Builders of packaging, washing and assembly machines push, clamp and stop parts with small air cylinders, often beside running water. An air cylinder stops only at its ends, needs compressed air, and is hard to slow down. These builders need a splash-proof electric rod cylinder, sold with its own positioning controller, that fits where the air cylinder was.

We are a specialist maker and sell through automation dealers. A dealer stocks one set and expects it to fit existing tools and to be fitted with ordinary spanners and keys. We plan 2,000 sets a year. The list price should be about 900 euros, which allows about 300 euros of factory cost.

The cylinder hangs by its front face on a machine wall, with four M6 screws on 60 x 34 mm and the rod through a 40 mm hole. Tools take either a male M10 x 1.25 rod end or a T-head 10 mm across and 4.5 mm thick on a neck 6.5 mm across and 7 mm long. Loads moved level run on the machine's own guides. The controller stands in a dry cabinet, and the host reaches it by a 16-way ribbon cable.

| Need | Target or limit |
|---|---|
| Stroke | 100 mm |
| Push | 150 N up to 100 mm/s, 220 N peak |
| Top speed, nearly unloaded | 450 mm/s |
| Lifted load | 4.5 kg at up to 200 mm/s |
| Load along the rod, either way | 235 N |
| Life at 150 N | 10 million double strokes |
| Positions | 16 stored, repeated within 0.1 mm |
| Supply | 24 V DC, 60 W |
| Surroundings | 0 to 40 °C; cylinder IP65 |
| Cylinder | 340 mm behind the mounting face, 80 x 80 mm across |
| Controller without plugs | 180 x 50 x 130 mm |
| Mass of the set without cables | 2.6 kg |
| Pull on each cable | 50 N |

# The design

**What the rod has to do**

Three cases size the drive: 150 N at 100 mm/s, 4.5 kg (44 N) lifted at 200 mm/s, and 450 mm/s with almost no load. I allow 15 N for the drag of seals and guides. The structure must take 235 N along the rod both ways. Ten million double strokes of 100 mm are 2,000 km of travel.

**Fitting the drive behind the wall**

A motor beside the body would shorten the cylinder, but a 45 mm body and a 42 mm motor side by side make 87 mm before any cover, and the limit is 80. The motor therefore sits in line.

Length then becomes the problem. With the rod in, the screw reaches 121 mm ahead of its nut. A solid rod would have to begin ahead of that, and the cylinder would grow from 300 to about 421 mm. A hollow rod slides over the screw instead. The nut's barrel is 15 mm across, so the rod has a 16 mm bore and is 22 mm outside.

**Screw and motor without a reducer**

A 10 mm lead turns at 2,700 rpm for 450 mm/s. A 5 mm lead would need 5,400 rpm, too fast for a stepper. A 20 mm lead would need 165 N x 20 mm / (2π x 0.9) = 0.58 N m. At 10 mm the torque is 0.29 N m, and a 42 mm stepper gives 0.42 N m. Its peak push is 2π x 0.42 x 0.9 / 0.010 = 237 N, or 222 N after drag. A servo with a reducer would add cost for force that nobody asked for.

A sliding screw, at about 70% efficiency, would need 235 N x 10 mm / (2π x 0.7) = 0.53 N m at the peak, more than the motor gives, and would have to survive 2,000 km of wear. The rolled 8 mm ball screw is rated at 1.8 kN: (1,800 / 165)³ million turns x 10 mm is about 13,000 km.

Two 6 x 17 x 6 mm angular contact bearings take the thrust in the nose of the joint plate. A threaded retainer holds their outer rings, and a locknut clamps the inner ones against the screw's collar. When the rod pulls, the load passes the screw's 4.8 mm undercut: 235 N / 18.1 mm² = 13 MPa, with 19 MPa of shear from the motor's torque. The coupling is relieved between its clamps and takes 0.1 mm of offset, so plate, bracket and motor locate on pilots.

**Keeping the rod straight and unturned**

The rod slides in a lined bush where flange and body meet. Its second bearing is a wear band on the nut holder, in the body's 30 mm bore. With the rod out these are only 31 mm apart, and the tool is 170 mm ahead of the bush. Each newton sideways at the tool then puts about 5.5 N on the band and 6.5 N on the bush, so loads moved level need the machine's guides.

Two acetal shoes in keyways hold the nut against turning, with 0.42 N m / 31 mm = 14 N each. The shoes are 8 mm wide in 8.4 mm keyways, which lets the rod turn about 0.75° each way, or 0.04 mm of travel in all.

Tightening a tool must not load the shoes, so the rod's tip has flats for a 12 mm spanner. The T-head adapter has the same flats for its 6 N m, since a 4 mm key socket in its head would be only 2.5 mm deep before its drill reached the neck. Rubber bumpers lie 2 mm beyond each end of the stroke. The rod homes on the rear one, which saves limit switches.

**Water out, air in**

The 22 mm rod displaces 38 cm³ per stroke, and a closed body would suck water past its seals. An elbow on the body takes a 6 mm tube, which the machine's builder leads to a dry place. A scraper and a U-cup close the rod, with a grease chamber and nipple between them. O-rings squeezed by 23% seal both ends of the body, and small ones seal the rear body screws.

The motor cover is not round, so O-ring grooves would be awkward there. Registers on its neighbours enter rebates and squeeze 2 mm sponge gaskets to 1.3 mm; the cover's screws lie outside them.

Two 7.5 mm cables leave through a rubber boot. Rubber alone would let them creep under pull, so a two-piece clamp with 6.7 mm bores grips both sheaths and presses the boot's flange to the cap.

**Materials and processes for 2,000 a year**

The body has about 0.2 litres of metal: 0.5 kg in aluminium, 1.5 kg in steel. Steel would break the mass limit. An extrusion in 6063 brings the keyways and two T-slots with the section; cut from solid, the keyways would need broaching. What remains to machine is the ends with their 36 mm seats, the bore, the threads, the ports and the pockets where nuts enter the T-slots. The cover is a second extrusion.

Flange and joint plate are milled from 6061 plate and anodised. The plate's pilot and bearing seat are cut in one set-up, since the screw's alignment hangs on them. The end cap has a raised pad, lugs and recesses, which suit die-casting; its rim and register are milled. Rod, tip and adapter are stainless steel. Shoes, tip ring and the controller's ABS case and base are moulded.

**A controller that fits the cabinet**

All sockets, switches and lamps in one row would take 191 mm, more than the 180 allowed. Two boards stand 25 mm apart, face to face, with their connectors up. One carries the motor drive and the host's signals, the other the supply, the serial link and the encoder's receiver.

The driver chip gives off 2.7 W. An aluminium plate of 110 x 45 mm spreads it: 2.7 W / (10 W/m²K x 0.0099 m²) is about 27 K above the air round it, and louvres in both ends let that air out. The gap pad between chip and plate, 2.3 mm thick when squeezed, adds up to 2.7 W x 2.3 mm / (3 W/mK x 43 mm²) = 48 K, less what the board takes away. At 40 °C outside, the chip's top could thus reach 115 °C plus the air's own rise in the case; that rise is still to be worked out, and the total held against the chip's limit. The case snaps to the base, but two M4 panel screws clamp the feet of both, so the case does not hang on its catches.

An encoder of 800 counts a turn resolves 0.0125 mm. Four position bits select the 16 positions.

**Order of assembly and service**

Bearings, screw, holder and rod are built onto the joint plate, and the body slides over them. Bush housing and flange follow. Bracket, coupling and motor go on behind; a window in the bracket lets a key reach both coupling screws. The motor's wires are plugged in while cover and cap hang behind, and their slack lies over the motor. With the rod out, a port on top of the body opens over the bare screw for greasing.

**Check against the brief**

- Stroke: met, 100 mm with 2 mm spare at each end.
- Push: 150 N needs 70% of the motor's torque, and the peak works out at 222 N. Both are to be tested, the peak because its margin is 1%.
- Top speed: to be tested, since a stepper's force falls with speed. I estimate 65 N at 250 mm/s and 20 N at 450 mm/s.
- Lifted load: missed until the brake is in, as 4.5 kg sinks when the drive is off. The force at 200 mm/s is to be tested as well.
- 235 N along the rod: not shown yet. The load alone puts 13 MPa on the screw's smallest section, but the locknut's preload and the undercut's notch come on top. The locknut's torque has to be set, and the undercut's fatigue and the thrust bearings' load worked out with it, before release.
- Life: the screw has ample reserve; thrust bearings, seals, shoes, wear band and bush are to be tested.
- Positions: the four bits and the memory allow 16, but the controller's program is still to be written. Repeating within 0.1 mm is to be tested, as the nut's own play adds to that of the shoes.
- 24 V and 60 W: to be tested at full push, with current also holding the brake open.
- IP65, and 0 to 40 °C round cylinder and controller: to be tested.
- Cylinder: met across, 72 x 69 mm over flange and elbow. Its 300.5 mm behind the face, with the boot, leave 39.5 mm for the brake; whether that is enough is to be checked.
- Controller: met, 160 x 41 x 118 mm over the ribbon latches.
- Mass: estimated at 2.3 kg without the brake, to be weighed with it.
- Cable pull: to be tested.
- Interfaces: met for the M6 pattern, the 40 mm hole (the boss is 36 mm), both tool ends and the ribbon.
- Cost: not costed, and the brake will add to it; the whole set must be priced against the 300 euros before tools are ordered. The stepper without a reducer, the two extrusions and the snap-together case serve it.

One weak spot stands out. The model has no brake: with the drive off, the screw runs back under more than about 25 N, so a 4.5 kg load sinks unless the machine has a counterbalance or a catch. As that can crush a hand, every set needs a spring-applied brake on the motor's shaft before release, within the length and mass still free and proven to hold 4.5 kg with the power cut. That load puts 44 N x 10 mm / 2π = 0.07 N m on the shaft, so the brake should hold at least 0.14 N m. Still to be worked out are its seat between motor and encoder, the longer cover, two more cores in the motor's cable and the controller's output that switches it.

design.py (build123d, millimetres) builds the pieces and their assembly, and ends with product, the parts list, where each made piece names the folder of its shop programs. Its other words: bodies: what moves as one, the first standing still; joins: how the copies of a body hold; joints: a tree, each at 0 in the pose drawn; stops: copies that meet at the end of a range; couples: gears, screws, belts and cables; cables: drawn only; order: each copy with the way it comes from, and how far; show: about six seconds of the product at work; stands: false if it is held, hung or bolted down; mounted: what a wall, door or bench holds; in_place: wound, tied or threaded where it sits; yearly: how many are made in a year; spec: the ratings, loads, sizes and flows of such a product; drives: what moves each axis; tools: tool points with their payload; unit: two parts of one bought reducer or screw; tolerances: datums, sizes and fits that matter, by piece. Part 1 of 3:

FILE: design.py
"""Splash-proof electric rod cylinder, 100 mm stroke, with its positioning controller."""

import math

from build123d import *


# The cylinder's pieces are drawn with z along the rod, toward the motor, and y up.
AXIS_H = 26
STROKE, OVERTRAVEL = 100, 2
LEAD_IN = 0.3
FIT = 0.03  # comes off a pilot's diameter

# O-rings, squeezed by 23% between faces that close metal to metal
CORD, GLAND_W, GLAND_H = 1.5, 2.15, 1.15
PILOT_RING, SCREW_RING, SCREW_RING_SEAT = 33, 4, 7.6  # the rings' bores, and the seat of the small ones
PILOT_D, ENTRY_L, ENTRY_ANGLE = 36, 1, 30  # the bores in which they seal, with their lead-in
GLAND_ROOT = PILOT_D - 2 * GLAND_H
ENTRY_D = PILOT_D + 2 * ENTRY_L * math.tan(math.radians(ENTRY_ANGLE))

# Body
BODY_W, BODY_L, BODY_CHAMFER = 45, 166, 1.5
BODY_BORE, BORE_LEAD_IN, KEYWAY_W, KEYWAY_TO = 30, 0.8, 8.4, 17
BAND_COUNT, BAND_PITCH, BAND_SINK, BAND_RIB = 10, 1.5, 0.3, 0.1  # a sunk, finely ribbed band down each side, from the axis
FRONT_PITCH, REAR_PITCH = 34, 33  # of the screws at each end
TSLOT_X, TSLOT_MOUTH, TSLOT_LIP, TSLOT_W, TSLOT_H = 9, 3.3, 1.6, 5.8, 4.3  # for M3 square nuts
NUT_ENTRY_D, NUT_ENTRY_Z = 8.2, 140  # where the square nuts drop into the slots
FRONT_PILOT_L, PLATE_PILOT_L, SEAT_PLAY = 13, 6, 0.2  # the pilots stop short of their seats' floors
FRONT_SEAT_L, REAR_SEAT_L = FRONT_PILOT_L + SEAT_PLAY, PLATE_PILOT_L + SEAT_PLAY
FRONT_TAP_L, REAR_TAP_L = 14.5, 12
GREASE_Z, GREASE_CBORE = 116.5, 7.2
GREASE_CBORE_L, SEALING_WASHER = 2.7, (7, 3.2, 0.5)
BREATHER_X, BREATHER_Z, BREATHER_TAP_L = -11, 144, 6
KEYWAY_PORT_Z = 93.5

# Flange
FLANGE_W, FLANGE_H, FLANGE_T = 72, 45, 18
BOSS_D, BOSS_H = 36, 4
MOUNT_PITCH, MOUNT_D, MOUNT_SINK = (60, 34), 6.6, 7.4  # for M6 screws
FLANGE_HOLE, FLANGE_CBORE, FLANGE_CBORE_L, FLANGE_SINK = 5.5, 9, 5.5, 9.6
SCRAPER_D, SCRAPER_H, SCRAPER_SEAT_L, SCRAPER_PRESS = 28, 5, 6.5, 0.2
CHAMBER_D, SEAL_D, SEAL_H, SEAL_GROOVE, FLANGE_SEAT_L = 25, 30, 5, 5.5, 5
NIPPLE_Z, NIPPLE_TAP_L, NIPPLE_DRILL_L, GREASE_WAY = -12.5, 5, 6.5, 2

# Bush housing, rod bush and bumpers
BUSH_D, BUSH_L, BUSH_LIP_D, BUSH_LIP_L = 25, 15, 23, 1
BUSH_PRESS, BUSH_SWELL = 0.06, 0.03  # the bush's oversize, and what the housing grows by it
BUSH_HOUSING_D, BUSH_HOUSING_L = PILOT_D - FIT - BUSH_SWELL, FLANGE_SEAT_L + FRONT_PILOT_L
HOUSING_GLANDS = (2.3, 9)  # the middles of its O-rings: one in the flange, one in the body
FRONT_BUMPER, FRONT_BUMPER_SINK = (29, 23, 3), 1.8  # outside, bore, thickness; both bumpers are 90 Shore A
REAR_BUMPER, REAR_BUMPER_SINK = (15, 9, 6), 1

# Rod, tip and adapter
ROD_D, ROD_BORE, ROD_L = 22, 16, 142
ROD_THREAD, ROD_THREAD_L, ROD_RELIEF = 20, 8, (18.6, 2)  # M20 x 1
TIP_HEAD, TIP_HEAD_L = 19, 2
TIP_THREAD, TIP_THREAD_L, TIP_RELIEF = 18, 12, (16.6, 2)  # M18 x 1
COLLAR_D, COLLAR_L, COLLAR_AF = 14, 8, 12  # a spanner holds the rod here while a tool is fitted
STUD_D, STUD_PITCH, STUD_L, STUD_RELIEF = 10, 1.25, 18, (8.3, 2)  # M10 x 1.25 rod end
ADAPTER_D, ADAPTER_L = 14, 24
NECK_D, NECK_L, HEAD_D, HEAD_L = 6.5, 7, 10, 4.5
ADAPTER_TAP_L, ADAPTER_DRILL, ADAPTER_DRILL_L, ADAPTER_FLAT_L = 20, 8.8, 22, 7  # its flats are as far apart as the collar's

# Ball screw, nut, holder, wear band and shoes
SCREW_D, SCREW_LEAD, SCREW_L = 8, 10, 150
THRUST_COLLAR = (9.5, 4)  # shrunk on and ground: the bearings' shoulder
JOURNAL_D, JOURNAL_L, DRIVE_D, DRIVE_L, STUB_L = 6, 18.5, 5, 8.5, 9
UNDERCUT_D, UNDERCUT = 4.8, (10.8, 12.3)  # begins under the rear bearing, so the locknut has 1.2 to take up
CLIP_GROOVE, CLIP_SLOT, CLIP_T = 5.7, 0.8, 0.7  # DIN 471, 6 x 0.7
NUT_D, NUT_L, NUT_FLANGE, NUT_FLANGE_T, NUT_AF = 15, 20, 27, 4, 18
NUT_PCD, NUT_ANGLES, NUT_TAP_L, NUT_DRILL_L = 21, (60, 120, 240, 300), 7, 8.5
HOLDER_D, HOLDER_L, HOLDER_PILOT_L, HOLDER_THREAD_L = 29, 22, 2.5, 7.5  # the pilot centres the rod by its ground outside
WEAR_ROOT, WEAR_W, WEAR_GROOVE, WEAR_Z, WEAR_PLAY, WEAR_GAP = 27, 4, 4.15, 18.5, 0.06, 1.5  # the rod's second bearing
SHOE_W, SHOE_L, SHOE_H, SHOE_Z, SHOE_FLOOR, SHOE_WALL, SHOE_PARTING, SHOE_PRESS = 8, 13, 4.7, 8.5, 12, 2.2, 2.5, 0.09
SHOE_GROOVE = (3.6, 0.7)  # carries grease
RING_D, RING_BORE, RING_L, RING_FLUTES, RING_FLUTE_D = 15.6, 6.2, 5.8, 6, 4.4
RING_SEAT_L = 6  # from the screw's shoulder to the circlip

# Joint plate with its bearing nose
PLATE_T, PLATE_EDGE, SEAM = 8, 0.8, 0.3  # the seam is the broken edge at each end of the cover
NOSE_D, NOSE_L, PLATE_GLAND = 26, 16.8, -3.5
BEARING_D, BEARING_W, BEARING_PITCH, BEARING_BALL, BEARING_BALLS = 17, 6, 11.5, 3, 8  # 706
RETAINER_THREAD, RETAINER_THREAD_L, RETAINER_L, RETAINER_BORE, RETAINER_SLOT = 20, 5, 7, 10.5, 3.5  # M20 x 1
SHOULDER_D, SHOULDER_L = 14.5, 2  # touches the outer ring only
PLATE_HOLE, PLATE_CBORE, PLATE_CBORE_L = 4.5, 7.4, 4.4
M3_HOLE, M3_DRILL, M3_SINK, M3_CBORE, M3_CBORE_L = 3.4, 2.5, 3.6, 6.2, 2.8
LOCKNUT_AF, LOCKNUT_COLLAR, LOCKNUT_L = 10, (9, 2.5), 6

# Motor bracket, coupling, motor and encoder
BRACKET_L, BRACKET_BORE, BRACKET_TAP_L, SPIGOT_D, SPIGOT_L = 20.2, 19, 6.5, 24, 2.5
BRACKET_PCD, BRACKET_ANGLES, BRACKET_FLOOR, WINDOW, WINDOW_R = 31, (30, 150, 270), 4.5, (18, 14), 3.5
COUPLING_D, COUPLING_L, COUPLING_HUB = 16, 17, 7.5
COUPLING_RELIEF = (6, 6.5)  # bore and length between the clamps: the slit part flexes clear of both shaft ends
MOTOR_W, MOTOR_L, MOTOR_CHAMFER, MOTOR_PITCH = 42, 40, 6, 31  # NEMA 17
MOTOR_PILOT, MOTOR_PILOT_L, SHAFT_D, SHAFT_L, BELL_L = 22, 2, 5, 12, 9
ROTOR_D, MOTOR_BEARING, MOTOR_TAP_L = 25, (16, 5), 7
ENCODER_D, ENCODER_L, DISC_D = 25, 9, 19
WINDING_MOUTH, SENSOR_MOUTH, MOTOR_PLUG_L = (10, 3, 4), (11.4, 3, 4), 9

# Motor cover, end cap and boot
COVER_W, COVER_L, COVER_R = 52, 77.5, 3
COVER_WAIST, COVER_SHOULDER, COVER_CROWN = 2, (23.2, 31.5), 33.5  # where the sides curve in, their top, the roof's top
UPPER_PORT, LOWER_PORT = (19.5, 26.5), (22.5, -22.5)
COVER_WALL, PORT_BOSS, PORT_SLIT, ROOM_CORNER, COVER_TAP_L = 3.3, 4.9, 2.4, 0.5, 11  # the boss is a radius
TIE_SCREW_L = 85  # through the lower ports, into the joint plate
# A rebate in each end of the cover holds a gasket of closed-cell EPDM sponge. The registers of plate and cap enter the rebates,
# and squeeze the gaskets by 35% when the rims meet; all screws lie outside the gaskets
LEDGE, REGISTER_L, REGISTER_PLAY, GASKET_W, GASKET_T, GASKET_GAP = 2.1, 2, 0.1, 3, 2, 1.3
REBATE_L = REGISTER_L + GASKET_GAP
CAP_L, CAP_WALL, CAP_DRAFT, CAP_CORE_DRAFT, CAP_EDGE = 5.5, 2, 2, 5, 0.8
PAD_W, PAD_TOP, PAD_H, PAD_SLOPE, PAD_FOOT_SLOPE, PAD_CORNER, PAD_BLEND, CAP_FILLET = 31, 22, 1.5, 55, 10, 2, 1, 0.8
CAP_STOCK = 0.4  # milled off its rim and register
BOOT_Y, BOOT_L, BOOT_ROOT, BOOT_TIP = -14.5, 24, (22.6, 14.6), (20, 11.5)
BOOT_HOLE, BOOT_FLANGE, BOOT_SQUEEZE, FLANGE_SQUEEZE = (19.4, 11), (23, 14, 3.5), 0.4, 0.6
BOOT_GROOVES, BOOT_GROOVE, BOOT_PIN, BOOT_PIN_Z = (6, 10.5, 14.5, 18), (0.9, 0.6), 1.5, 21
CABLE_D, CABLE_X, BOOT_BORE = 7.5, 4.3, 7.1  # the boot's bores grip the sheaths

# Cable clamp: it closes on both sheaths, is screwed to two lugs in the cap, and presses the boot's flange to the cap's wall
CLAMP_W, CLAMP_H, CLAMP_T, SADDLE_H, CLAMP_BORE, CLAMP_SCREW_X = 28.4, 7.5, 6.35, 6.8, 6.7, 11.2
EAR_SPAN, LUG_X, LUG_R, LUG_TAP_L, LUG_DRILL_L = 42.6, 18, 3, 5, 5.8
CLAMP_BACK = CAP_L + PAD_H - CAP_WALL - BOOT_FLANGE[2] + FLANGE_SQUEEZE  # from the cap's rim
EAR_T = CLAMP_T - CLAMP_BACK - REGISTER_L

# Fittings
ELBOW_HEX, ELBOW_HEX_H, ELBOW_D, ELBOW_H, ELBOW_REACH, ELBOW_TURN, TUBE_D = 10, 4.5, 11.5, 14.5, 20, -54, 6
NIPPLE_W, NIPPLE_H, NIPPLE_REACH = 8, 12.5, 14.5

# Stations along the rod's axis, from the flange's rear face
AT_BODY = 0
AT_PLATE = AT_BODY + BODY_L
AT_COVER = AT_PLATE + PLATE_T
AT_BRACKET = AT_COVER + REGISTER_L
AT_CAP = AT_COVER + COVER_L
AT_CLAMP = AT_CAP + CLAMP_BACK - CLAMP_T
AT_BOOT = AT_CAP + CAP_L + PAD_H
AT_MOTOR = AT_BRACKET + BRACKET_L
AT_RETAINER = AT_PLATE - NOSE_L
AT_BEARING = AT_RETAINER + RETAINER_L
AT_COUPLING = AT_BEARING + JOURNAL_L + DRIVE_L - COUPLING_HUB
AT_FRONT_BUMPER = AT_BODY + FRONT_PILOT_L - FRONT_BUMPER_SINK
AT_HOLDER = AT_FRONT_BUMPER + FRONT_BUMPER[2] + STROKE + OVERTRAVEL
AT_NUT = AT_HOLDER + HOLDER_L
AT_ROD = AT_HOLDER + HOLDER_PILOT_L - ROD_L
AT_ADAPTER = AT_ROD - COLLAR_L
WINDOW_Z = AT_COUPLING + COUPLING_L / 2 - AT_BRACKET

# The controller's pieces are drawn as it stands: x along it, z up, from the middle of its foot.
CONTROLLER_AT, CONTROLLER_TURN = (323, 312, 0), -21
CASE_L, CASE_W, CASE_H, CASE_WALL, CASE_CROWN, CASE_DRAFT = 160, 38, 105, 2.2, 2.5, 0.55
PANEL_L, PANEL_W, PANEL_H = 155, 41, 94
CHANNEL_W, CHANNEL_DEPTH, CHANNEL_H, CHANNEL_TAPER = 9.5, 7, 102.4, 0.4
LOUVRE_COUNT, LOUVRE_FIRST, LOUVRE_PITCH, LOUVRE_W, LOUVRE_H = 17, 10, 5.3, 30.6, 1.8
CATCH_L, CATCH_H, CATCH_SILL = 16, 2.4, 2.1
BASE_T, BASE_PLAY, BARB, RIM = 2.4, 0.2, 1.7, (120, 1.8, 5.6)
TONGUE_W, FOOT_T, FOOT_SLOT = 14.6, 2.4, 4.5  # an M4 screw at each end clamps the case's foot and the base's tongue to the panel
RIB_X, RIB, CARD_PLAY = (-55, 0, 55), (1.4, 9), 0.15  # the boards stand in slots of the base's ribs
GUIDE_X, GUIDE_T, GUIDE_FROM, GUIDE_LEAD, GUIDE_STOP = 70, 1.4, 74, 10, 0.2  # and between guides and stops in the case

# Boards and heat spreader
BOARD_L, BOARD_H, BOARD_T, BOARD_TOP, BOARD_GAP, BOARD_HOLE = 153, 94, 1.6, 100, 25, 3.2
STACK_SCREWS = [(x, z) for x in (-65, 65) for z in (14, 76)]
SPREADER_SCREWS = [(x, z) for x in (-48, 48) for z in (24, 50)]
SPREADER_L, SPREADER_T, SPREADER_LOW, SPREADER_TOP, SPREADER_R = 110, 1.52, 12, 57, 3
CLINCH_D, CLINCH_L, STANDOFF_AF, STANDOFF_TAP_L = 4.2, 5, 5.5, 8
BRIDGE_AT, BRIDGE_SIZE, PAD_SIZE = (23, 48), (9.7, 4.4, 1.2), (10, 5, 3)
STACK_AT, STACK_PINS, STACK_PITCH, STACK_SOCKET_H = (-8, 66), 10, 2.54, 8.5

# What looks out of the controller's top: place along it, length, and height over its board.
DRIVE_ROW = {"Address switch": (-58.5, 17, 8.5), "Ribbon header": (-27.3, 39.8, 9), "Link jack": (2, 13.2, 14.5), "Motor socket": (23, 23, 10.5)}
SUPPLY_ROW = {"Terminal block": (-51, 29, 7.7), "Serial socket": (-15, 14, 13), "Encoder socket": (31, 23, 5.5)}
SOCKET_PEGS = {"Link jack": (10.16, 96.1, 3.25), "Motor socket": (4.7, 97.3, 3)}  # pitch, height and size of their locating pegs
LAMP_X, LAMP_Y, LAMP_D = (40, 48, 56), 3.5, 3
SWITCH_X, SWITCH_SIZE = (3, 54), (9, 4.5)
WINDOW_PLAY = 0.6
TERMINALS, TERMINAL_PITCH = 6, 5
RIBBON_WAYS, RIBBON_PITCH = 16, 1.27
RIBBON_MOUTH, MOTOR_MOUTH, ENCODER_MOUTH, SERIAL_MOUTH = (25, 6.2, 6), (20, 7.5, 8), (21, 3.6, 5), (9.5, 7)
SOCKET_TOP, SERIAL_Y = 4, 6.5
TERMINAL_TOP, TERMINAL_DEPTH, TERMINAL_Y, RELEASE_Y = 2.5, 13.6, 2.7, 6  # wires and release buttons are both reached from above
SERIAL_PLUG_D, SERIAL_GRIP_L, SERIAL_PLUG_L = 12.5, 25, 40

# Cables, and what sits on them
COIL_AT, COIL_TURN, COIL_OVAL, COIL_R = (273, 150), 32, 14, 76
COIL_TIE, TIE_SIZE = -66, (26, 58)  # angle on the coil, and loop
LEAD_TIE_SIZE, TIE_STRAP, TIE_HEAD = (7, 14.5), (3.6, 1.2), (6.4, 4.6, 6.2)  # drawn tight into both sheaths
POWER_BOX, SIGNAL_BOX, SLEEVE_L = (24, 18, 16), (14, 13, 9), 28  # half of each line connector's cover, and the sleeve behind it
LINE_NOSE_WALL, LINE_NOSE_L = 3, 5
HOST_PLUG_SIZE = (8, 12, 14)
PLUG_GRIP = 0.04
SERIAL_D, WIRE_D, SHRINK_SLEEVE = 3.8, 1.6, 1.5
GREEN, IVORY = "#22b050 plastic", "#d9cdb4 plastic"
RAINBOW = ("brown", "red", "orange", "yellow", "green", "blue", "purple", "grey", "white", "black")
ADAPTER_BOX = (34, 16, 44)

UP = (Align.CENTER, Align.CENTER, Align.MIN)
DOWN = (Align.CENTER, Align.CENTER, Align.MAX)
ON_BOARD = (Align.CENTER, Align.MIN, Align.MIN)


def tan(degrees):
    return math.tan(math.radians(degrees))


def polar(radius, degrees):
    return radius * math.cos(math.radians(degrees)), radius * math.sin(math.radians(degrees))


def grid(across, high):
    return [(sx * across / 2, sy * high / 2) for sx, sy in ((1, 1), (-1, 1), (-1, -1), (1, -1))]


def pair(x, y):
    return [(x, y), (-x, y)]


FRONT_HOLES, REAR_HOLES = grid(FRONT_PITCH, FRONT_PITCH), grid(REAR_PITCH, REAR_PITCH)
MOTOR_HOLES = grid(MOTOR_PITCH, MOTOR_PITCH)
NUT_HOLES = [polar(NUT_PCD / 2, a) for a in NUT_ANGLES]
BRACKET_HOLES = [polar(BRACKET_PCD / 2, a) for a in BRACKET_ANGLES]
UPPER_PORTS, LOWER_PORTS = pair(*UPPER_PORT), pair(*LOWER_PORT)
LUGS = pair(LUG_X, BOOT_Y + CLAMP_H / 2)


# ---------------------------------------------------------------- sketches

def half_section(*corners):
    """Half of a round piece's section, from (diameter, z) corners."""
    with BuildSketch(Plane.XZ) as section:
        with BuildLine():
            Polyline([(d / 2, z) for d, z in corners], close=True)
        make_face()
    return section.sketch


def tapped(d, drill, tap_l, drill_l):
    """A blind tapped hole that runs from z = 0 along +z, with the drill's point."""
    with BuildPart() as hole:
        revolve(half_section((0, 0), (d, 0), (d, tap_l), (drill, tap_l), (drill, drill_l), (0, drill_l + 0.3 * drill)), axis=Axis.Z)
    return hole.part


def band(width):
    """The ribbed band down both sides of an extrusion."""
    ribs = [(width / 2 - BAND_SINK + k % 2 * BAND_RIB, -k * BAND_PITCH / 2) for k in range(2 * BAND_COUNT + 1)]
    with BuildSketch() as bands:
        Polygon(*ribs, (width / 2, ribs[-1][1] - BAND_SINK), (width / 2, BAND_SINK), align=None)
        mirror(about=Plane.YZ)
    return bands.sketch


def chamfered_square(width, corner):
    with BuildSketch() as square:
        Rectangle(width, width)
        chamfer(square.vertices(), corner)
    return square.sketch


def body_section(bore=BODY_BORE):
    with BuildSketch() as section:
        add(chamfered_square(BODY_W, BODY_CHAMFER))
        add(band(BODY_W), mode=Mode.SUBTRACT)
        Circle(bore / 2, mode=Mode.SUBTRACT)
        RectangleRounded(2 * KEYWAY_TO, KEYWAY_W, 0.4, mode=Mode.SUBTRACT)
        with Locations(*pair(TSLOT_X, -BODY_W / 2)):
            Rectangle(TSLOT_MOUTH, 2 * TSLOT_H - 1, mode=Mode.SUBTRACT)
        with Locations(*pair(TSLOT_X, (TSLOT_LIP + TSLOT_H - BODY_W) / 2)):
            RectangleRounded(TSLOT_W, TSLOT_H - TSLOT_LIP, 0.4, mode=Mode.SUBTRACT)
    return section.sketch


def gland(z):
    """The groove for a pilot's O-ring, about its middle."""
    return half_section((GLAND_ROOT, z - GLAND_W / 2), (PILOT_D, z - GLAND_W / 2), (PILOT_D, z + GLAND_W / 2), (GLAND_ROOT, z + GLAND_W / 2))


def cover_outline(inset=0):
    """The outline that joint plate, motor cover and end cap share."""
    half, low = COVER_W / 2 - inset, inset - AXIS_H
    x, y = COVER_SHOULDER[0] - inset, COVER_SHOULDER[1] - inset
    with BuildSketch() as outline:
        with BuildLine():
            Polyline((-half, COVER_WAIST), (-half, low), (half, low), (half, COVER_WAIST))
            TangentArc((half, COVER_WAIST), (x, y), tangent=(0, 1))
            ThreePointArc((x, y), (0, COVER_CROWN - inset), (-x, y))
            TangentArc((-half, COVER_WAIST), (-x, y), tangent=(0, 1))
        make_face()
        fillet([v for v in outline.vertices() if abs(v.Y - COVER_WAIST) > 1], max(COVER_R - inset, 1))
    return outline.sketch


def cover_room(inset=0, corner=ROOM_CORNER, lugs=False):
    """The room inside the cover, clear of the four screws; in the end cap, also of the clamp's lugs."""
    with BuildSketch() as room:
        add(cover_outline(COVER_WALL + inset))
        with Locations(*[Location((x, y), math.degrees(math.atan2(y, x))) for x, y in UPPER_PORTS + LOWER_PORTS]):
            Circle(PORT_BOSS + inset, mode=Mode.SUBTRACT)
        if lugs:
            with Locations(*pair(COVER_W / 2, LUGS[0][1])):
                SlotCenterToCenter(COVER_W - 2 * LUG_X, 2 * (LUG_R + inset), mode=Mode.SUBTRACT)
        fillet([v for v in room.vertices() if abs(v.Y - COVER_WAIST) > 1 and abs(abs(v.X) - LUG_X) > 0.001], corner)
    return room.sketch


def rebate(play=0):
    """The outline of the cover's rebates, a ledge outside its room; with play, of the registers and gaskets that go into them."""
    edges = cover_room().wire().order_edges()
    starts, middles = [[edge @ t + (edge % t).cross(Vector(0, 0, LEDGE - play)) for edge in edges] for t in (0, 0.5)]
    with BuildSketch() as outline:
        with BuildLine():
            for edge, start, middle, end in zip(edges, starts, middles, starts[1:] + starts[:1]):
                if edge.geom_type == GeomType.LINE:
                    Line(start, end)
                else:
                    ThreePointArc(start, middle, end)
        make_face()
    return outline.sketch


def cover_section():
    with BuildSketch() as section:
        add(cover_outline())
        add(band(COVER_W), mode=Mode.SUBTRACT)
        add(cover_room(), mode=Mode.SUBTRACT)
        with Locations(*LOWER_PORTS):  # channels for the tie screws, open to the underside
            Circle(M3_HOLE / 2, mode=Mode.SUBTRACT)
            Rectangle(PORT_SLIT, PORT_BOSS, align=(Align.CENTER, Align.MAX), mode=Mode.SUBTRACT)
    return section.sketch


def oblong(size, z, grow=0):
    with BuildSketch(Plane.XY.offset(z)) as slot:
        SlotOverall(size[0] + 2 * grow, size[1] + 2 * grow)
    return slot.sketch


def gripping(mouth):
    return mouth[0] + PLUG_GRIP, mouth[1] + PLUG_GRIP, mouth[2]


def raised(sketch, z):
    return sketch.moved(Location((0, 0, z)))


# ---------------------------------------------------------------- the cylinder's housing

def make_body():
    floor = BODY_L - REAR_SEAT_L
    with BuildPart() as body:
        extrude(body_section(), amount=BODY_L)
        revolve(half_section((0, 0), (ENTRY_D, 0), (PILOT_D, ENTRY_L), (PILOT_D, FRONT_SEAT_L), (0, FRONT_SEAT_L)), axis=Axis.Z, mode=Mode.SUBTRACT)
        revolve(half_section((0, floor - BORE_LEAD_IN), (BODY_BORE, floor - BORE_LEAD_IN), (BODY_BORE + 2 * BORE_LEAD_IN, floor), (PILOT_D, floor), (PILOT_D, BODY_L - ENTRY_L),
                             (ENTRY_D, BODY_L), (0, BODY_L)), axis=Axis.Z, mode=Mode.SUBTRACT)
        with Locations(*FRONT_HOLES):
            add(tapped(5, 4.2, FRONT_TAP_L, FRONT_TAP_L + 2), mode=Mode.SUBTRACT)
        with Locations(*[Location((x, y, BODY_L), (180, 0, 0)) for x, y in REAR_HOLES]):
            add(tapped(4, 3.3, REAR_TAP_L, REAR_TAP_L + 2), mode=Mode.SUBTRACT)
        with Locations(Location((0, BODY_W / 2, GREASE_Z), (-90, 0, 0))):
            CounterBoreHole(3 / 2, GREASE_CBORE / 2, GREASE_CBORE_L, BODY_W / 2)
        with Locations(Location((BREATHER_X, BODY_W / 2, BREATHER_Z), (-90, 0, 0))):
            Cylinder(6 / 2, BREATHER_TAP_L, align=DOWN, mode=Mode.SUBTRACT)
            Cylinder(5 / 2, BODY_W / 2 - 6, align=DOWN, mode=Mode.SUBTRACT)
        with Locations(Location((0, 0, KEYWAY_PORT_Z), (0, 90, 0))):
            Cylinder(3 / 2, BODY_W, mode=Mode.SUBTRACT)
        with Locations(*[Location((x, y, NUT_ENTRY_Z), (90, 0, 0)) for x, y in pair(TSLOT_X, -BODY_W / 2)]):
            Hole(NUT_ENTRY_D / 2, TSLOT_H)
    return body.part


def make_flange():
    front, c = -FLANGE_T - BOSS_H, LEAD_IN
    groove = -FLANGE_SEAT_L - SEAL_GROOVE
    with BuildPart() as flange:
        Box(FLANGE_W, FLANGE_H, FLANGE_T, align=DOWN)
        with Locations((0, 0, front)):
            Cylinder(BOSS_D / 2, BOSS_H, align=UP)
        chamfer(flange.faces().sort_by(Axis.Z)[0].edges(), c)
        revolve(half_section((0, front), (SCRAPER_D + 2 * c, front), (SCRAPER_D, front + c), (SCRAPER_D, front + SCRAPER_SEAT_L), (CHAMBER_D, front + SCRAPER_SEAT_L),
                             (CHAMBER_D, groove), (SEAL_D, groove), (SEAL_D, -FLANGE_SEAT_L - c), (SEAL_D + 2 * c, -FLANGE_SEAT_L), (PILOT_D, -FLANGE_SEAT_L),
                             (PILOT_D, -ENTRY_L), (ENTRY_D, 0), (0, 0)), axis=Axis.Z, mode=Mode.SUBTRACT)
        with Locations(*grid(*MOUNT_PITCH)), Locations(Location(), Location((0, 0, -FLANGE_T), (180, 0, 0))):
            CounterSinkHole(MOUNT_D / 2, MOUNT_SINK / 2, FLANGE_T / 2, counter_sink_angle=90)
        with Locations(*[Location((x, y, -FLANGE_T), (180, 0, 0)) for x, y in FRONT_HOLES]):
            CounterBoreHole(FLANGE_HOLE / 2, FLANGE_CBORE / 2, FLANGE_CBORE_L)
            Cone(FLANGE_CBORE / 2, FLANGE_SINK / 2, (FLANGE_SINK - FLANGE_CBORE) / 2, align=DOWN, mode=Mode.SUBTRACT)
        with Locations(Location((0, FLANGE_H / 2, NIPPLE_Z), (90, 0, 0))):
            add(tapped(5, 4.2, NIPPLE_TAP_L, NIPPLE_DRILL_L), mode=Mode.SUBTRACT)
            Cylinder(GREASE_WAY / 2, FLANGE_H / 2, align=UP, mode=Mode.SUBTRACT)
    return flange.part


def make_bush_housing():
    d, end, c = BUSH_HOUSING_D, BUSH_HOUSING_L, LEAD_IN
    sink = end - FRONT_BUMPER_SINK
    with BuildPart() as housing:
        revolve(half_section((BUSH_LIP_D, 0), (d - 2 * c, 0), (d, c), (d, end - c), (d - 2 * c, end), (FRONT_BUMPER[0], end), (FRONT_BUMPER[0], sink),
                             (BUSH_D + 2 * c, sink), (BUSH_D, sink - c), (BUSH_D, BUSH_LIP_L), (BUSH_LIP_D, BUSH_LIP_L)), axis=Axis.Z)
        for z in HOUSING_GLANDS:
            revolve(gland(z), axis=Axis.Z, mode=Mode.SUBTRACT)
    return housing.part


def make_joint_plate():
    c, front, back, pilot = LEAD_IN, -NOSE_L, PLATE_T + REGISTER_L, PILOT_D - FIT
    seat = front + RETAINER_L + 2 * BEARING_W
    with BuildPart() as plate:
        extrude(cover_outline(), amount=PLATE_T)
        chamfer(plate.faces().sort_by(Axis.Z)[0].edges(), PLATE_EDGE)
        chamfer(plate.faces().sort_by(Axis.Z)[-1].edges(), SEAM)
        extrude(raised(rebate(REGISTER_PLAY), PLATE_T), amount=REGISTER_L)
        chamfer(plate.faces().sort_by(Axis.Z)[-1].edges(), c)
        revolve(half_section((0, 0), (pilot, 0), (pilot, c - PLATE_PILOT_L), (pilot - 2 * c, -PLATE_PILOT_L), (NOSE_D, -PLATE_PILOT_L), (NOSE_D, front), (0, front)), axis=Axis.Z)
        revolve(gland(PLATE_GLAND), axis=Axis.Z, mode=Mode.SUBTRACT)
        revolve(half_section((0, front), (RETAINER_THREAD, front), (RETAINER_THREAD, front + RETAINER_THREAD_L + 1), (RETAINER_THREAD - 1, front + RETAINER_THREAD_L + 1),
                             (RETAINER_THREAD - 1, front + RETAINER_L + 1), (BEARING_D + 2 * c, front + RETAINER_L + 1), (BEARING_D, front + RETAINER_L + 1 + c),
                             (BEARING_D, seat), (SHOULDER_D, seat), (SHOULDER_D, seat + SHOULDER_L), (SPIGOT_D, seat + SHOULDER_L), (SPIGOT_D, back - c),
                             (SPIGOT_D + 2 * c, back), (0, back)), axis=Axis.Z, mode=Mode.SUBTRACT)
        with Locations(*[(x, y, back) for x, y in REAR_HOLES]):
            CounterBoreHole(PLATE_HOLE / 2, PLATE_CBORE / 2, PLATE_CBORE_L)
        with Locations(*REAR_HOLES):
            Cylinder(SCREW_RING_SEAT / 2, GLAND_H, align=UP, mode=Mode.SUBTRACT)
        with Locations(*[Location((x, y, 0), (180, 0, 0)) for x, y in UPPER_PORTS]):
            CounterBoreHole(M3_HOLE / 2, M3_CBORE / 2, M3_CBORE_L)
        with Locations(*[(x, y, PLATE_T) for x, y in LOWER_PORTS]):
            CounterSinkHole(3 / 2, M3_SINK / 2, counter_sink_angle=118)
        with Locations(*[Location((x, y, back), (180, 0, 0)) for x, y in BRACKET_HOLES]):
            add(tapped(3, M3_DRILL, BRACKET_TAP_L, BRACKET_TAP_L + 1), mode=Mode.SUBTRACT)
    return plate.part


def make_bearing_retainer():
    d, nose = RETAINER_THREAD, BEARING_D - 0.2
    with BuildPart() as retainer:
        revolve(half_section((REAR_BUMPER[0], 0), (d - 1.2, 0), (d, 0.6), (d, RETAINER_THREAD_L - 0.6), (d - 1.2, RETAINER_THREAD_L), (nose, RETAINER_THREAD_L), (nose, RETAINER_L),
                             (SHOULDER_D, RETAINER_L), (SHOULDER_D, RETAINER_L - 1), (RETAINER_BORE, RETAINER_L - 1), (RETAINER_BORE, REAR_BUMPER_SINK), (REAR_BUMPER[0], REAR_BUMPER_SINK)), axis=Axis.Z)
        Box(d, RETAINER_SLOT, REAR_BUMPER_SINK, align=UP, mode=Mode.SUBTRACT)  # for the driver
    return retainer.part


def make_motor_bracket():
    c, spigot, seat = LEAD_IN, SPIGOT_D - FIT, BRACKET_L - MOTOR_PILOT_L - 0.5
    with BuildPart() as bracket:
        extrude(chamfered_square(MOTOR_W, MOTOR_CHAMFER), amount=BRACKET_L)
        revolve(half_section((0, 0), (spigot, 0), (spigot, c - SPIGOT_L), (spigot - 2 * c, -SPIGOT_L), (0, -SPIGOT_L)), axis=Axis.Z)
        revolve(half_section((0, -SPIGOT_L), (BRACKET_BORE, -SPIGOT_L), (BRACKET_BORE, seat), (MOTOR_PILOT, seat), (MOTOR_PILOT, BRACKET_L - c), (MOTOR_PILOT + 2 * c, BRACKET_L), (0, BRACKET_L)), axis=Axis.Z, mode=Mode.SUBTRACT)
        with Locations(*[(x, y, BRACKET_L) for x, y in BRACKET_HOLES]):
            CounterBoreHole(M3_HOLE / 2, M3_CBORE / 2, BRACKET_L - BRACKET_FLOOR)
        with Locations(*[Location((x, y, BRACKET_L), (180, 0, 0)) for x, y in MOTOR_HOLES]):
            add(tapped(3, M3_DRILL, MOTOR_TAP_L, MOTOR_TAP_L + 1.5), mode=Mode.SUBTRACT)
        with BuildSketch(Plane.XZ):  # the key reaches the coupling's screws through this window
            with Locations((0, WINDOW_Z)):
                RectangleRounded(*WINDOW, WINDOW_R)
        extrude(amount=-MOTOR_W / 2, mode=Mode.SUBTRACT)
    return bracket.part


def make_motor_cover():
    with BuildPart() as cover:
        extrude(cover_section(), amount=COVER_L)
        for z in (0, COVER_L - REBATE_L):
            extrude(raised(rebate(), z), amount=REBATE_L, mode=Mode.SUBTRACT)
        with Locations(*UPPER_PORTS), Locations(Location(), Location((0, 0, COVER_L), (180, 0, 0))):
            add(tapped(3, M3_DRILL, COVER_TAP_L, COVER_TAP_L + 1.5), mode=Mode.SUBTRACT)
    return cover.part


def cap_pad():
    """The raised field on the end cap, which runs down to its lower edge."""
    low = CAP_L * tan(CAP_DRAFT) + CAP_EDGE + 0.1 - AXIS_H
    sections = []
    for z, inset, rise in ((CAP_L, 0, 0), (CAP_L + PAD_H, PAD_H * tan(PAD_SLOPE), PAD_H * tan(PAD_FOOT_SLOPE))):
        with BuildSketch(Plane.XY.offset(z)) as section:
            with Locations((0, (PAD_TOP - inset + low + rise) / 2)):
                RectangleRounded(PAD_W - 2 * inset, PAD_TOP - inset - low - rise, PAD_CORNER)
        sections.append(section.sketch)
    with BuildPart() as pad:
        loft(sections, ruled=True)
        fillet(pad.faces().sort_by(Axis.Z)[-1].edges(), PAD_BLEND)
    return pad.part


def cap_hollow():
    """What the die's core leaves free inside the end cap."""
    mouth, depth = -REGISTER_L - CAP_STOCK, CAP_L - CAP_WALL
    draft = (depth - mouth) * tan(CAP_CORE_DRAFT) / 2
    low, top = COVER_WALL + draft + CAP_FILLET + 0.1 - AXIS_H, PAD_TOP - CAP_WALL
    with BuildPart() as hollow:
        loft([raised(cover_room(0, 1, lugs=True), mouth), raised(cover_room(draft, 1, lugs=True), depth)], ruled=True)
        fillet(hollow.faces().sort_by(Axis.Z)[-1].edges(), CAP_FILLET)
        with BuildSketch(Plane.XY.offset(depth)):
            with Locations((0, (top + low) / 2)):
                RectangleRounded(PAD_W - 2 * CAP_WALL, top - low, 1.5)
        extrude(amount=PAD_H, taper=CAP_CORE_DRAFT)
        fillet(hollow.faces().sort_by(Axis.Z)[-1].edges(), CAP_FILLET)
    return hollow.part


def cap_casting():
    top, play = CAP_L + PAD_H, REGISTER_PLAY - CAP_STOCK
    with BuildPart() as cap:
        loft([raised(cover_outline(z * tan(CAP_DRAFT)), z) for z in (-CAP_STOCK, CAP_L)], ruled=True)
        fillet(cap.faces().sort_by(Axis.Z)[-1].edges(), CAP_EDGE)
        add(cap_pad())
        loft([raised(rebate(play), -CAP_STOCK), raised(rebate(play + REGISTER_L * tan(CAP_CORE_DRAFT)), -CAP_STOCK - REGISTER_L)], ruled=True)
        add(cap_hollow(), mode=Mode.SUBTRACT)
        with Locations(*[(x, y, -CAP_STOCK) for x, y in UPPER_PORTS + LOWER_PORTS]):
            Cone(M3_HOLE / 2, M3_HOLE / 2 + 0.28, CAP_STOCK + CAP_L - M3_CBORE_L, align=UP, mode=Mode.SUBTRACT)
        with Locations(*[(x, y, CAP_L) for x, y in UPPER_PORTS]):
            Cone(M3_CBORE / 2 - 0.15, M3_CBORE / 2 + 0.15, M3_CBORE_L, align=DOWN, mode=Mode.SUBTRACT)
        with BuildSketch(Plane.XY.offset(CAP_L - M3_CBORE_L)):  # the lower screws lie in open notches
            with Locations(*pair(LOWER_PORT[0] + M3_CBORE / 2, LOWER_PORT[1] - M3_CBORE / 2)):
                RectangleRounded(2 * M3_CBORE, 2 * M3_CBORE, M3_CBORE / 2)
        extrude(amount=M3_CBORE_L, taper=-CAP_DRAFT, mode=Mode.SUBTRACT)
        with BuildSketch(Plane.XY.offset(top - CAP_WALL)):
            with Locations((0, BOOT_Y)):
                SlotOverall(*BOOT_HOLE)
        extrude(amount=CAP_WALL, taper=-CAP_CORE_DRAFT, mode=Mode.SUBTRACT)
    return cap.part


def make_end_cap():
    with BuildPart() as milled:  # what the mill leaves of the casting
        extrude(cover_outline(), amount=CAP_L + PAD_H + 1)
        chamfer(milled.faces().sort_by(Axis.Z)[0].edges(), SEAM)
        extrude(rebate(REGISTER_PLAY), amount=-REGISTER_L)
        chamfer(milled.faces().sort_by(Axis.Z)[0].edges(), LEAD_IN)
    with BuildPart() as cap:
        add(cap_casting())
        add(milled.part, mode=Mode.INTERSECT)
        with Locations(*[(x, y, -REGISTER_L) for x, y in LUGS]):
            add(tapped(3, M3_DRILL, LUG_TAP_L, LUG_DRILL_L), mode=Mode.SUBTRACT)
    return cap.part


def jaw_outline(width, height):
    """Half of the cable clamp, from its parting face; the saddle's height is negative."""
    with BuildSketch() as outline:
        with Locations((0, height / 2)):
            RectangleRounded(width, abs(height), 1)
        with Locations(*pair(CABLE_X, 0)):
            Circle(CLAMP_BORE / 2, mode=Mode.SUBTRACT)
    return outline.sketch


def across_jaws():
    return [Location((x, y, CLAMP_T / 2), (90, 0, 0)) for x, y in pair(CLAMP_SCREW_X, 0)]


def make_cable_clamp():
    with BuildPart() as clamp:
        extrude(jaw_outline(EAR_SPAN, CLAMP_H), amount=CLAMP_T)
        with Locations(*[(x, y, EAR_T) for x, y in pair((CLAMP_W + EAR_SPAN) / 2, CLAMP_H / 2)]):
            Box(EAR_SPAN, CLAMP_H, CLAMP_T, align=UP, mode=Mode.SUBTRACT)
        with Locations(*pair(LUG_X, CLAMP_H / 2), *across_jaws()):
            Hole(M3_HOLE / 2)
    return clamp.part


def make_clamp_saddle():
    with BuildPart() as saddle:
        extrude(jaw_outline(CLAMP_W, -SADDLE_H), amount=CLAMP_T)
        with Locations(*across_jaws()):
            Hole(3 / 2)
    return saddle.part


def boot_size(z):
    return [a + (b - a) * z / BOOT_L for a, b in zip(BOOT_ROOT, BOOT_TIP)]


def boot_skin():
    width, depth = BOOT_GROOVE
    with BuildPart() as skin:
        loft([oblong(BOOT_ROOT, 0), oblong(BOOT_TIP, BOOT_L)], ruled=True)
        for z in BOOT_GROOVES:
            with BuildSketch(Plane.XY.offset(z)):
                SlotOverall(*BOOT_FLANGE[:2])
                SlotOverall(*[size - 2 * depth for size in boot_size(z)], mode=Mode.SUBTRACT)
            extrude(amount=width, mode=Mode.SUBTRACT)
        extrude(oblong(BOOT_HOLE, -CAP_WALL, BOOT_SQUEEZE), amount=CAP_WALL)
        extrude(oblong(BOOT_FLANGE, -CAP_WALL), amount=-BOOT_FLANGE[2])
    return skin.part


def make_cable_boot():
    with BuildPart() as boot:
        add(boot_skin())
        with Locations(*pair(CABLE_X, 0)):
            Hole(BOOT_BORE / 2)
        with Locations(*[Location((x, boot_size(BOOT_PIN_Z)[1] / 2 - 1, BOOT_PIN_Z), (-90, 0, 0)) for x, _ in pair(CABLE_X, 0)]):  # left by the mould's pins
            Cylinder(BOOT_PIN / 2, 2, align=UP, mode=Mode.SUBTRACT)
    return boot.part


def cover_gasket_outline():
    with BuildSketch() as outline:
        add(rebate(REGISTER_PLAY))
        add(cover_room(GASKET_W + REGISTER_PLAY - LEDGE), mode=Mode.SUBTRACT)
    return outline.sketch


def make_cover_gasket():
    with BuildPart() as gasket:
        extrude(cover_gasket_outline(), amount=GASKET_T)
    return gasket.part


def washer(outside, bore, thickness):
    with BuildPart() as ring:
        Cylinder(outside / 2, thickness, align=UP)
        Hole(bore / 2)
    return ring.part


def make_front_bumper():
    return washer(*FRONT_BUMPER)


def make_rear_bumper():
    return washer(*REAR_BUMPER)


# ---------------------------------------------------------------- the rod and what moves with it

def make_rod():
    d, end, relief = ROD_D - FIT, ROD_L + ROD_THREAD_L, ROD_L + ROD_RELIEF[1]
    thread_end = TIP_HEAD_L + TIP_THREAD_L
    with BuildPart() as rod:
        revolve(half_section((TIP_HEAD, 0), (d - 1, 0), (d, 1), (d, ROD_L), (ROD_RELIEF[0], ROD_L), (ROD_RELIEF[0], relief), (ROD_THREAD, relief), (ROD_THREAD, end - 0.6),
                             (ROD_THREAD - 1.2, end), (ROD_BORE, end), (ROD_BORE, thread_end + 2), (TIP_THREAD + 0.2, thread_end + 2), (TIP_THREAD + 0.2, thread_end),
                             (TIP_THREAD, thread_end), (TIP_THREAD, TIP_HEAD_L), (TIP_HEAD, TIP_HEAD_L)), axis=Axis.Z)
    return rod.part


def make_rod_tip():
    head, end, relief = TIP_HEAD - 0.1, TIP_HEAD_L + TIP_THREAD_L, TIP_HEAD_L + TIP_RELIEF[1]
    c, point, neck = LEAD_IN, -COLLAR_L - STUD_L, -COLLAR_L - STUD_RELIEF[1]
    with BuildPart() as tip:
        revolve(half_section((0, point), (STUD_D - 2, point), (STUD_D, point + 1), (STUD_D, neck), (STUD_RELIEF[0], neck), (STUD_RELIEF[0], -COLLAR_L), (COLLAR_D - 2 * c, -COLLAR_L),
                             (COLLAR_D, c - COLLAR_L), (COLLAR_D, 0), (head, 0), (head, TIP_HEAD_L), (TIP_RELIEF[0], TIP_HEAD_L), (TIP_RELIEF[0], relief), (TIP_THREAD, relief),
                             (TIP_THREAD, end - 0.6), (TIP_THREAD - 1.2, end), (0, end)), axis=Axis.Z)
        with Locations(*pair(COLLAR_AF / 2 + 2, 0)):  # spanner flats
            Box(4, COLLAR_D, COLLAR_L, align=DOWN, mode=Mode.SUBTRACT)
    return tip.part


def hex_socket(across, z):
    with BuildSketch(Plane.XY.offset(z)) as socket:
        RegularPolygon(across / 2, 6, major_radius=False)
    return socket.sketch


def make_tip_adapter():
    c, neck = LEAD_IN, -ADAPTER_L - NECK_L
    end = neck - HEAD_L
    with BuildPart() as adapter:
        revolve(half_section((0, -ADAPTER_DRILL_L), (0, end), (HEAD_D - 2 * c, end), (HEAD_D, end + c), (HEAD_D, neck), (NECK_D, neck), (NECK_D, -ADAPTER_L), (ADAPTER_D - 2 * c, -ADAPTER_L),
                             (ADAPTER_D, c - ADAPTER_L), (ADAPTER_D, -c), (ADAPTER_D - 2 * c, 0), (STUD_D, 0), (STUD_D, -ADAPTER_TAP_L), (ADAPTER_DRILL, -ADAPTER_TAP_L),
                             (ADAPTER_DRILL, -ADAPTER_DRILL_L)), axis=Axis.Z)
        with Locations(*[(x, y, -ADAPTER_L) for x, y in pair(COLLAR_AF / 2 + 2, 0)]):  # a second spanner turns it
            Box(4, ADAPTER_D, ADAPTER_FLAT_L, align=UP, mode=Mode.SUBTRACT)
    return adapter.part


def make_nut_holder():
    c, thread_end = LEAD_IN, HOLDER_PILOT_L + HOLDER_THREAD_L
    relief = thread_end + 2
    with BuildPart() as holder:
        revolve(half_section((ROD_D + 2 * c, 0), (HOLDER_D - 2 * c, 0), (HOLDER_D, c), (HOLDER_D, HOLDER_L - c), (HOLDER_D - 2 * c, HOLDER_L), (NUT_D + 2 * c, HOLDER_L), (NUT_D, HOLDER_L - c),
                             (NUT_D, relief), (ROD_THREAD + 0.2, relief), (ROD_THREAD + 0.2, thread_end), (ROD_THREAD, thread_end), (ROD_THREAD, HOLDER_PILOT_L), (ROD_D, HOLDER_PILOT_L),
                             (ROD_D, c)), axis=Axis.Z)
        with Locations((0, 0, WEAR_Z - WEAR_GROOVE / 2)):
            add(washer(BODY_BORE, WEAR_ROOT, WEAR_GROOVE), mode=Mode.SUBTRACT)
        with Locations(*[Location((x, y, HOLDER_L), (180, 0, 0)) for x, y in NUT_HOLES]):
            add(tapped(3, M3_DRILL, NUT_TAP_L, NUT_DRILL_L), mode=Mode.SUBTRACT)
        for side in (1, -1):
            with BuildSketch(Plane((side * SHOE_FLOOR, 0, SHOE_Z), x_dir=(0, 0, 1), z_dir=(side, 0, 0))):
                SlotOverall(SHOE_L - SHOE_PRESS, SHOE_W - SHOE_PRESS)
            extrude(amount=SHOE_H, mode=Mode.SUBTRACT)
    return holder.part


def shoe_hollow():
    with BuildPart() as hollow:
        extrude(oblong((SHOE_L, SHOE_W), 0, -SHOE_WALL), amount=SHOE_H - SHOE_WALL, taper=2)
    return hollow.part


def make_guide_shoe():
    with BuildPart() as shoe:
        extrude(oblong((SHOE_L, SHOE_W), 0), amount=SHOE_PARTING)
        extrude(oblong((SHOE_L, SHOE_W), SHOE_PARTING), amount=SHOE_H - SHOE_PARTING, taper=0.6)
        chamfer(shoe.faces().sort_by(Axis.Z)[-1].edges(), 0.5)
        add(shoe_hollow(), mode=Mode.SUBTRACT)
        with BuildSketch(Plane.YZ):
            with Locations((0, SHOE_H - SHOE_GROOVE[1] / 2)):
                Trapezoid(SHOE_GROOVE[0] + 0.8, SHOE_GROOVE[1], 60, rotation=180)
        extrude(amount=SHOE_L, both=True, mode=Mode.SUBTRACT)
    return shoe.part


def make_tip_ring():
    with BuildPart() as ring:
        Cylinder(RING_D / 2, RING_L, align=UP)
        chamfer(ring.edges().filter_by(GeomType.CIRCLE), LEAD_IN)
        Hole(RING_BORE / 2)
        with PolarLocations(RING_D / 2 - 0.4, RING_FLUTES):  # air passes through the flutes
            Hole(RING_FLUTE_D / 2)
    return ring.part


# ---------------------------------------------------------------- bought parts of the cylinder

def make_ball_screw():
    ring, (collar, width) = -SCREW_L - RING_SEAT_L, THRUST_COLLAR
    with BuildPart() as screw:
        revolve(half_section((0, -SCREW_L - STUB_L), (JOURNAL_D - 1, -SCREW_L - STUB_L), (JOURNAL_D, 0.5 - SCREW_L - STUB_L), (JOURNAL_D, ring - CLIP_SLOT), (CLIP_GROOVE, ring - CLIP_SLOT),
                             (CLIP_GROOVE, ring), (JOURNAL_D, ring), (JOURNAL_D, -SCREW_L), (SCREW_D, -SCREW_L), (SCREW_D, -width), (collar, -width), (collar, 0), (JOURNAL_D, 0),
                             (JOURNAL_D, UNDERCUT[0]), (UNDERCUT_D, UNDERCUT[0]), (UNDERCUT_D, UNDERCUT[1]), (JOURNAL_D, UNDERCUT[1]), (JOURNAL_D, JOURNAL_L - 0.5),
                             (DRIVE_D, JOURNAL_L), (DRIVE_D, JOURNAL_L + DRIVE_L - LEAD_IN), (DRIVE_D - 2 * LEAD_IN, JOURNAL_L + DRIVE_L), (0, JOURNAL_L + DRIVE_L)), axis=Axis.Z)
    return screw.part

def make_ball_nut():
    with BuildPart() as nut:
        Cylinder(NUT_FLANGE / 2, NUT_FLANGE_T, align=UP)
        Box(NUT_AF, NUT_FLANGE, NUT_FLANGE_T, align=UP, mode=Mode.INTERSECT)
        Cylinder((NUT_D - FIT) / 2, NUT_L, align=DOWN)
        chamfer(nut.faces().sort_by(Axis.Z)[0].edges(), 0.8)
        Hole(SCREW_D / 2 + 0.1)
        with Locations(*NUT_HOLES):
            Hole(M3_HOLE / 2)
    return nut.part


def bearing_ring(bore, outside):
    with BuildPart() as ring:
        with BuildSketch(Plane.XZ) as section:
            with Locations(((bore + outside) / 4, BEARING_W / 2)):
                Rectangle((outside - bore) / 2, BEARING_W)
            chamfer(section.vertices(), 0.2)
            with Locations((BEARING_PITCH / 2, BEARING_W / 2)):
                Circle(BEARING_BALL * 0.51, mode=Mode.SUBTRACT)
        revolve(axis=Axis.Z)
    return ring.part


def make_bearing_outer_ring():
    return bearing_ring(BEARING_PITCH + 0.6 * BEARING_BALL, BEARING_D)


def make_bearing_inner_ring():
    return bearing_ring(JOURNAL_D, BEARING_PITCH - 0.6 * BEARING_BALL)


def make_bearing_balls():
    with BuildPart() as balls:
        with Locations((0, 0, BEARING_W / 2)):
            with PolarLocations(BEARING_PITCH / 2, BEARING_BALLS):
                Sphere(BEARING_BALL / 2)
        with Locations((0, 0, BEARING_W / 2 + 0.3)):
            add(washer(BEARING_PITCH + 1, BEARING_PITCH - 1, 2))  # cage
    return balls.part


def make_locknut():
    with BuildPart() as nut:
        with BuildSketch(Plane.XY.offset(LOCKNUT_COLLAR[1])):
            RegularPolygon(LOCKNUT_AF / 2, 6, major_radius=False)
        extrude(amount=LOCKNUT_L - LOCKNUT_COLLAR[1])
        Cylinder(LOCKNUT_COLLAR[0] / 2, LOCKNUT_COLLAR[1], align=UP)
        Hole(JOURNAL_D / 2)
    return nut.part


def make_circlip():
    inner, lug, gap = CLIP_GROOVE / 2, 2.7, 1.5
    with BuildPart() as clip:
        with BuildSketch():
            with Locations((0, 0.25)):
                Circle(inner + 1.05)
            with Locations((0, -0.6 * inner)):
                Rectangle(gap + 4.8, inner + lug, align=(Align.CENTER, Align.MAX))
            Circle(inner + lug, mode=Mode.INTERSECT)
            Circle(inner, mode=Mode.SUBTRACT)
            Rectangle(gap, inner + 2 * lug, align=(Align.CENTER, Align.MAX), mode=Mode.SUBTRACT)
            with Locations(*pair(1.95, -3.9)):
                Circle(0.6, mode=Mode.SUBTRACT)
        extrude(amount=CLIP_T)
    return clip.part


def make_coupling():
    with BuildPart() as coupling:
        add(washer(COUPLING_D, SHAFT_D, COUPLING_L))
        with Locations((0, 0, COUPLING_L / 2)):
            Cylinder(COUPLING_RELIEF[0] / 2, COUPLING_RELIEF[1], mode=Mode.SUBTRACT)
        for z, turn in ((5.5, 0), (7.5, 90), (9.5, 270), (11.5, 180)):  # the slits on which it flexes
            with Locations(Location((0, 0, z), (0, 0, turn))), Locations((4, 0, 0)):
                Box(COUPLING_D, COUPLING_D, 0.5, mode=Mode.SUBTRACT)
        for z in (2.65, COUPLING_L - 2.65):  # clamp slits, and the heads of the screws across them
            with Locations((COUPLING_D / 4, 0, z)):
                Box(COUPLING_D / 2, 0.8, 5.3, mode=Mode.SUBTRACT)
            with Locations(Location((5, 3, z), (-90, 0, 0))):
                Cylinder(2.1, 6, align=UP, mode=Mode.SUBTRACT)
                Cylinder(1.9, 2, align=UP)
                Cylinder(1, 5, align=DOWN)
    return coupling.part


def motor_block(start, length):
    with BuildPart() as block:
        extrude(raised(chamfered_square(MOTOR_W, MOTOR_CHAMFER), start), amount=length)
        with Locations(*[(x, y, start) for x, y in MOTOR_HOLES]):
            Hole(M3_HOLE / 2)
    return block.part


def bell_room(face, way):
    """Shaft hole, bearing seat and winding room of an end bell, from its outer face inward."""
    seat = 0.5 + MOTOR_BEARING[1]
    return half_section(*[(d, face + way * z) for d, z in ((0, -3), (SHAFT_D + 2, -3), (SHAFT_D + 2, 0.5), (MOTOR_BEARING[0], 0.5), (MOTOR_BEARING[0], seat),
                                                          (MOTOR_W - 4, seat - 1), (MOTOR_W - 4, BELL_L), (0, BELL_L))])


def make_motor_front_bell():
    with BuildPart() as bell:
        add(motor_block(0, BELL_L))
        Cylinder((MOTOR_PILOT - FIT) / 2, MOTOR_PILOT_L, align=DOWN)
        revolve(bell_room(0, 1), axis=Axis.Z, mode=Mode.SUBTRACT)
    return bell.part


def make_motor_rear_bell():
    with BuildPart() as bell:
        add(motor_block(MOTOR_L - BELL_L, BELL_L))
        revolve(bell_room(MOTOR_L, -1), axis=Axis.Z, mode=Mode.SUBTRACT)
    return bell.part


def make_motor_stator():
    with BuildPart() as stator:
        add(motor_block(BELL_L, MOTOR_L - 2 * BELL_L))
        with BuildSketch():
            RegularPolygon(MOTOR_W / 2 - 3.5, 8, major_radius=False, rotation=0)
            Circle(ROTOR_D / 2 + 1.2, mode=Mode.SUBTRACT)
            with PolarLocations(ROTOR_D / 2 + 3, 8, 22.5):  # poles
                Rectangle(8, 3.6, mode=Mode.SUBTRACT)
            with PolarLocations(ROTOR_D / 2 + 0.7, 8):  # slot mouths
                Rectangle(2, 2)
            Circle(ROTOR_D / 2 + 0.1)
        extrude(amount=MOTOR_L, mode=Mode.SUBTRACT)
    return stator.part


def make_motor_coil():
    stack = MOTOR_L - 2 * BELL_L
    with BuildPart() as coil:
        with BuildSketch(Plane.YZ.offset(ROTOR_D / 2 + 1.3)):
            with Locations((0, MOTOR_L / 2)):
                RectangleRounded(9.6, stack + 6, 3)
                Rectangle(3.6, stack, mode=Mode.SUBTRACT)
        extrude(amount=3.4)
    return coil.part


def make_motor_rotor():
    end, low, high = MOTOR_L + ENCODER_L - 1.8, BELL_L + 0.5, MOTOR_L - BELL_L - 0.5
    with BuildPart() as rotor:
        revolve(half_section((0, -SHAFT_L), (SHAFT_D - 2 * LEAD_IN, -SHAFT_L), (SHAFT_D, LEAD_IN - SHAFT_L), (SHAFT_D, low), (ROTOR_D, low), (ROTOR_D, MOTOR_L / 2 - 1), (ROTOR_D - 3, MOTOR_L / 2 - 1),
                             (ROTOR_D - 3, MOTOR_L / 2 + 1), (ROTOR_D, MOTOR_L / 2 + 1), (ROTOR_D, high), (SHAFT_D, high), (SHAFT_D, end), (0, end)), axis=Axis.Z)
    return rotor.part


def make_motor_bearing():
    return washer(MOTOR_BEARING[0], SHAFT_D + 0.04, MOTOR_BEARING[1])


def make_encoder_board():
    with BuildPart() as board:
        add(washer(ENCODER_D - 2, SHAFT_D + 5, 1.6))
        with Locations((0, DISC_D / 2 - 1.5, 1.6)):  # the reading head
            Box(7, 5, 1.6, align=UP)
    return board.part


def make_encoder_disc():
    with BuildPart() as disc:
        revolve(half_section((SHAFT_D, 4), (DISC_D, 4), (DISC_D, 4.4), (SHAFT_D + 4, 4.4), (SHAFT_D + 4, 7), (SHAFT_D, 7)), axis=Axis.Z)
    return disc.part


def make_encoder_cap():
    with BuildPart() as cap:
        Cylinder(ENCODER_D / 2, ENCODER_L, align=UP)
        chamfer(cap.faces().sort_by(Axis.Z)[-1].edges(), 0.8)
        with Locations((0, ENCODER_D / 2 + 1, 0)):  # keyed socket
            Box(13, 7, 6, align=UP)
        with Locations((0, ENCODER_D / 2 + 2.25, 2)):
            Box(*SENSOR_MOUTH, align=UP, mode=Mode.SUBTRACT)
        Cylinder(ENCODER_D / 2 - 1, ENCODER_L - 1.2, align=UP, mode=Mode.SUBTRACT)
    return cap.part


def make_motor_header():
    with BuildPart() as header:
        with Locations((0, MOTOR_W / 2, MOTOR_L - BELL_L)):
            Box(12, 6, BELL_L - 1, align=ON_BOARD)
        with Locations((0, MOTOR_W / 2 + 1.5, MOTOR_L - 5)):
            Box(*WINDING_MOUTH, align=ON_BOARD, mode=Mode.SUBTRACT)
    return header.part


def make_winding_plug():
    with BuildPart() as plug:
        Box(*gripping(WINDING_MOUTH)[:2], MOTOR_PLUG_L, align=UP)
    return plug.part


def make_sensor_plug():
    with BuildPart() as plug:
        Box(*gripping(SENSOR_MOUTH)[:2], MOTOR_PLUG_L, align=UP)
    return plug.part


def make_rod_bush():
    d = BUSH_D + BUSH_PRESS
    with BuildPart() as bush:
        revolve(half_section((ROD_D + 0.6, 0), (d - 0.7, 0), (d, 1), (d, BUSH_L - 1), (d - 0.7, BUSH_L), (ROD_D + 0.6, BUSH_L), (ROD_D + 0.02, BUSH_L - LEAD_IN), (ROD_D + 0.02, LEAD_IN)), axis=Axis.Z)
    return bush.part


def make_wear_band():
    with BuildPart() as ring:
        add(washer(BODY_BORE - WEAR_PLAY, WEAR_ROOT, WEAR_W))
        with Locations(Rot(0, 0, 45)):  # split, so that it opens over the holder
            Box(BODY_BORE, WEAR_GAP, WEAR_W, align=(Align.MIN, Align.CENTER, Align.MIN), mode=Mode.SUBTRACT)
    return ring.part


def make_o_ring(bore):
    with BuildPart() as ring:
        Torus((bore + CORD) / 2, CORD / 2)
    return ring.part


def make_scraper():
    lip, d = ROD_D - 0.7, SCRAPER_D + SCRAPER_PRESS  # as moulded, before the rod spreads it and the bore squeezes it
    with BuildPart() as scraper:
        revolve(half_section((lip, 0), (lip + 1.6, 0), (SCRAPER_D - 2.5, 1.4), (d, 1.4), (d, SCRAPER_H), (ROD_D + 1, SCRAPER_H), (ROD_D + 1, 2.2), (lip, 0.6)), axis=Axis.Z)
    return scraper.part
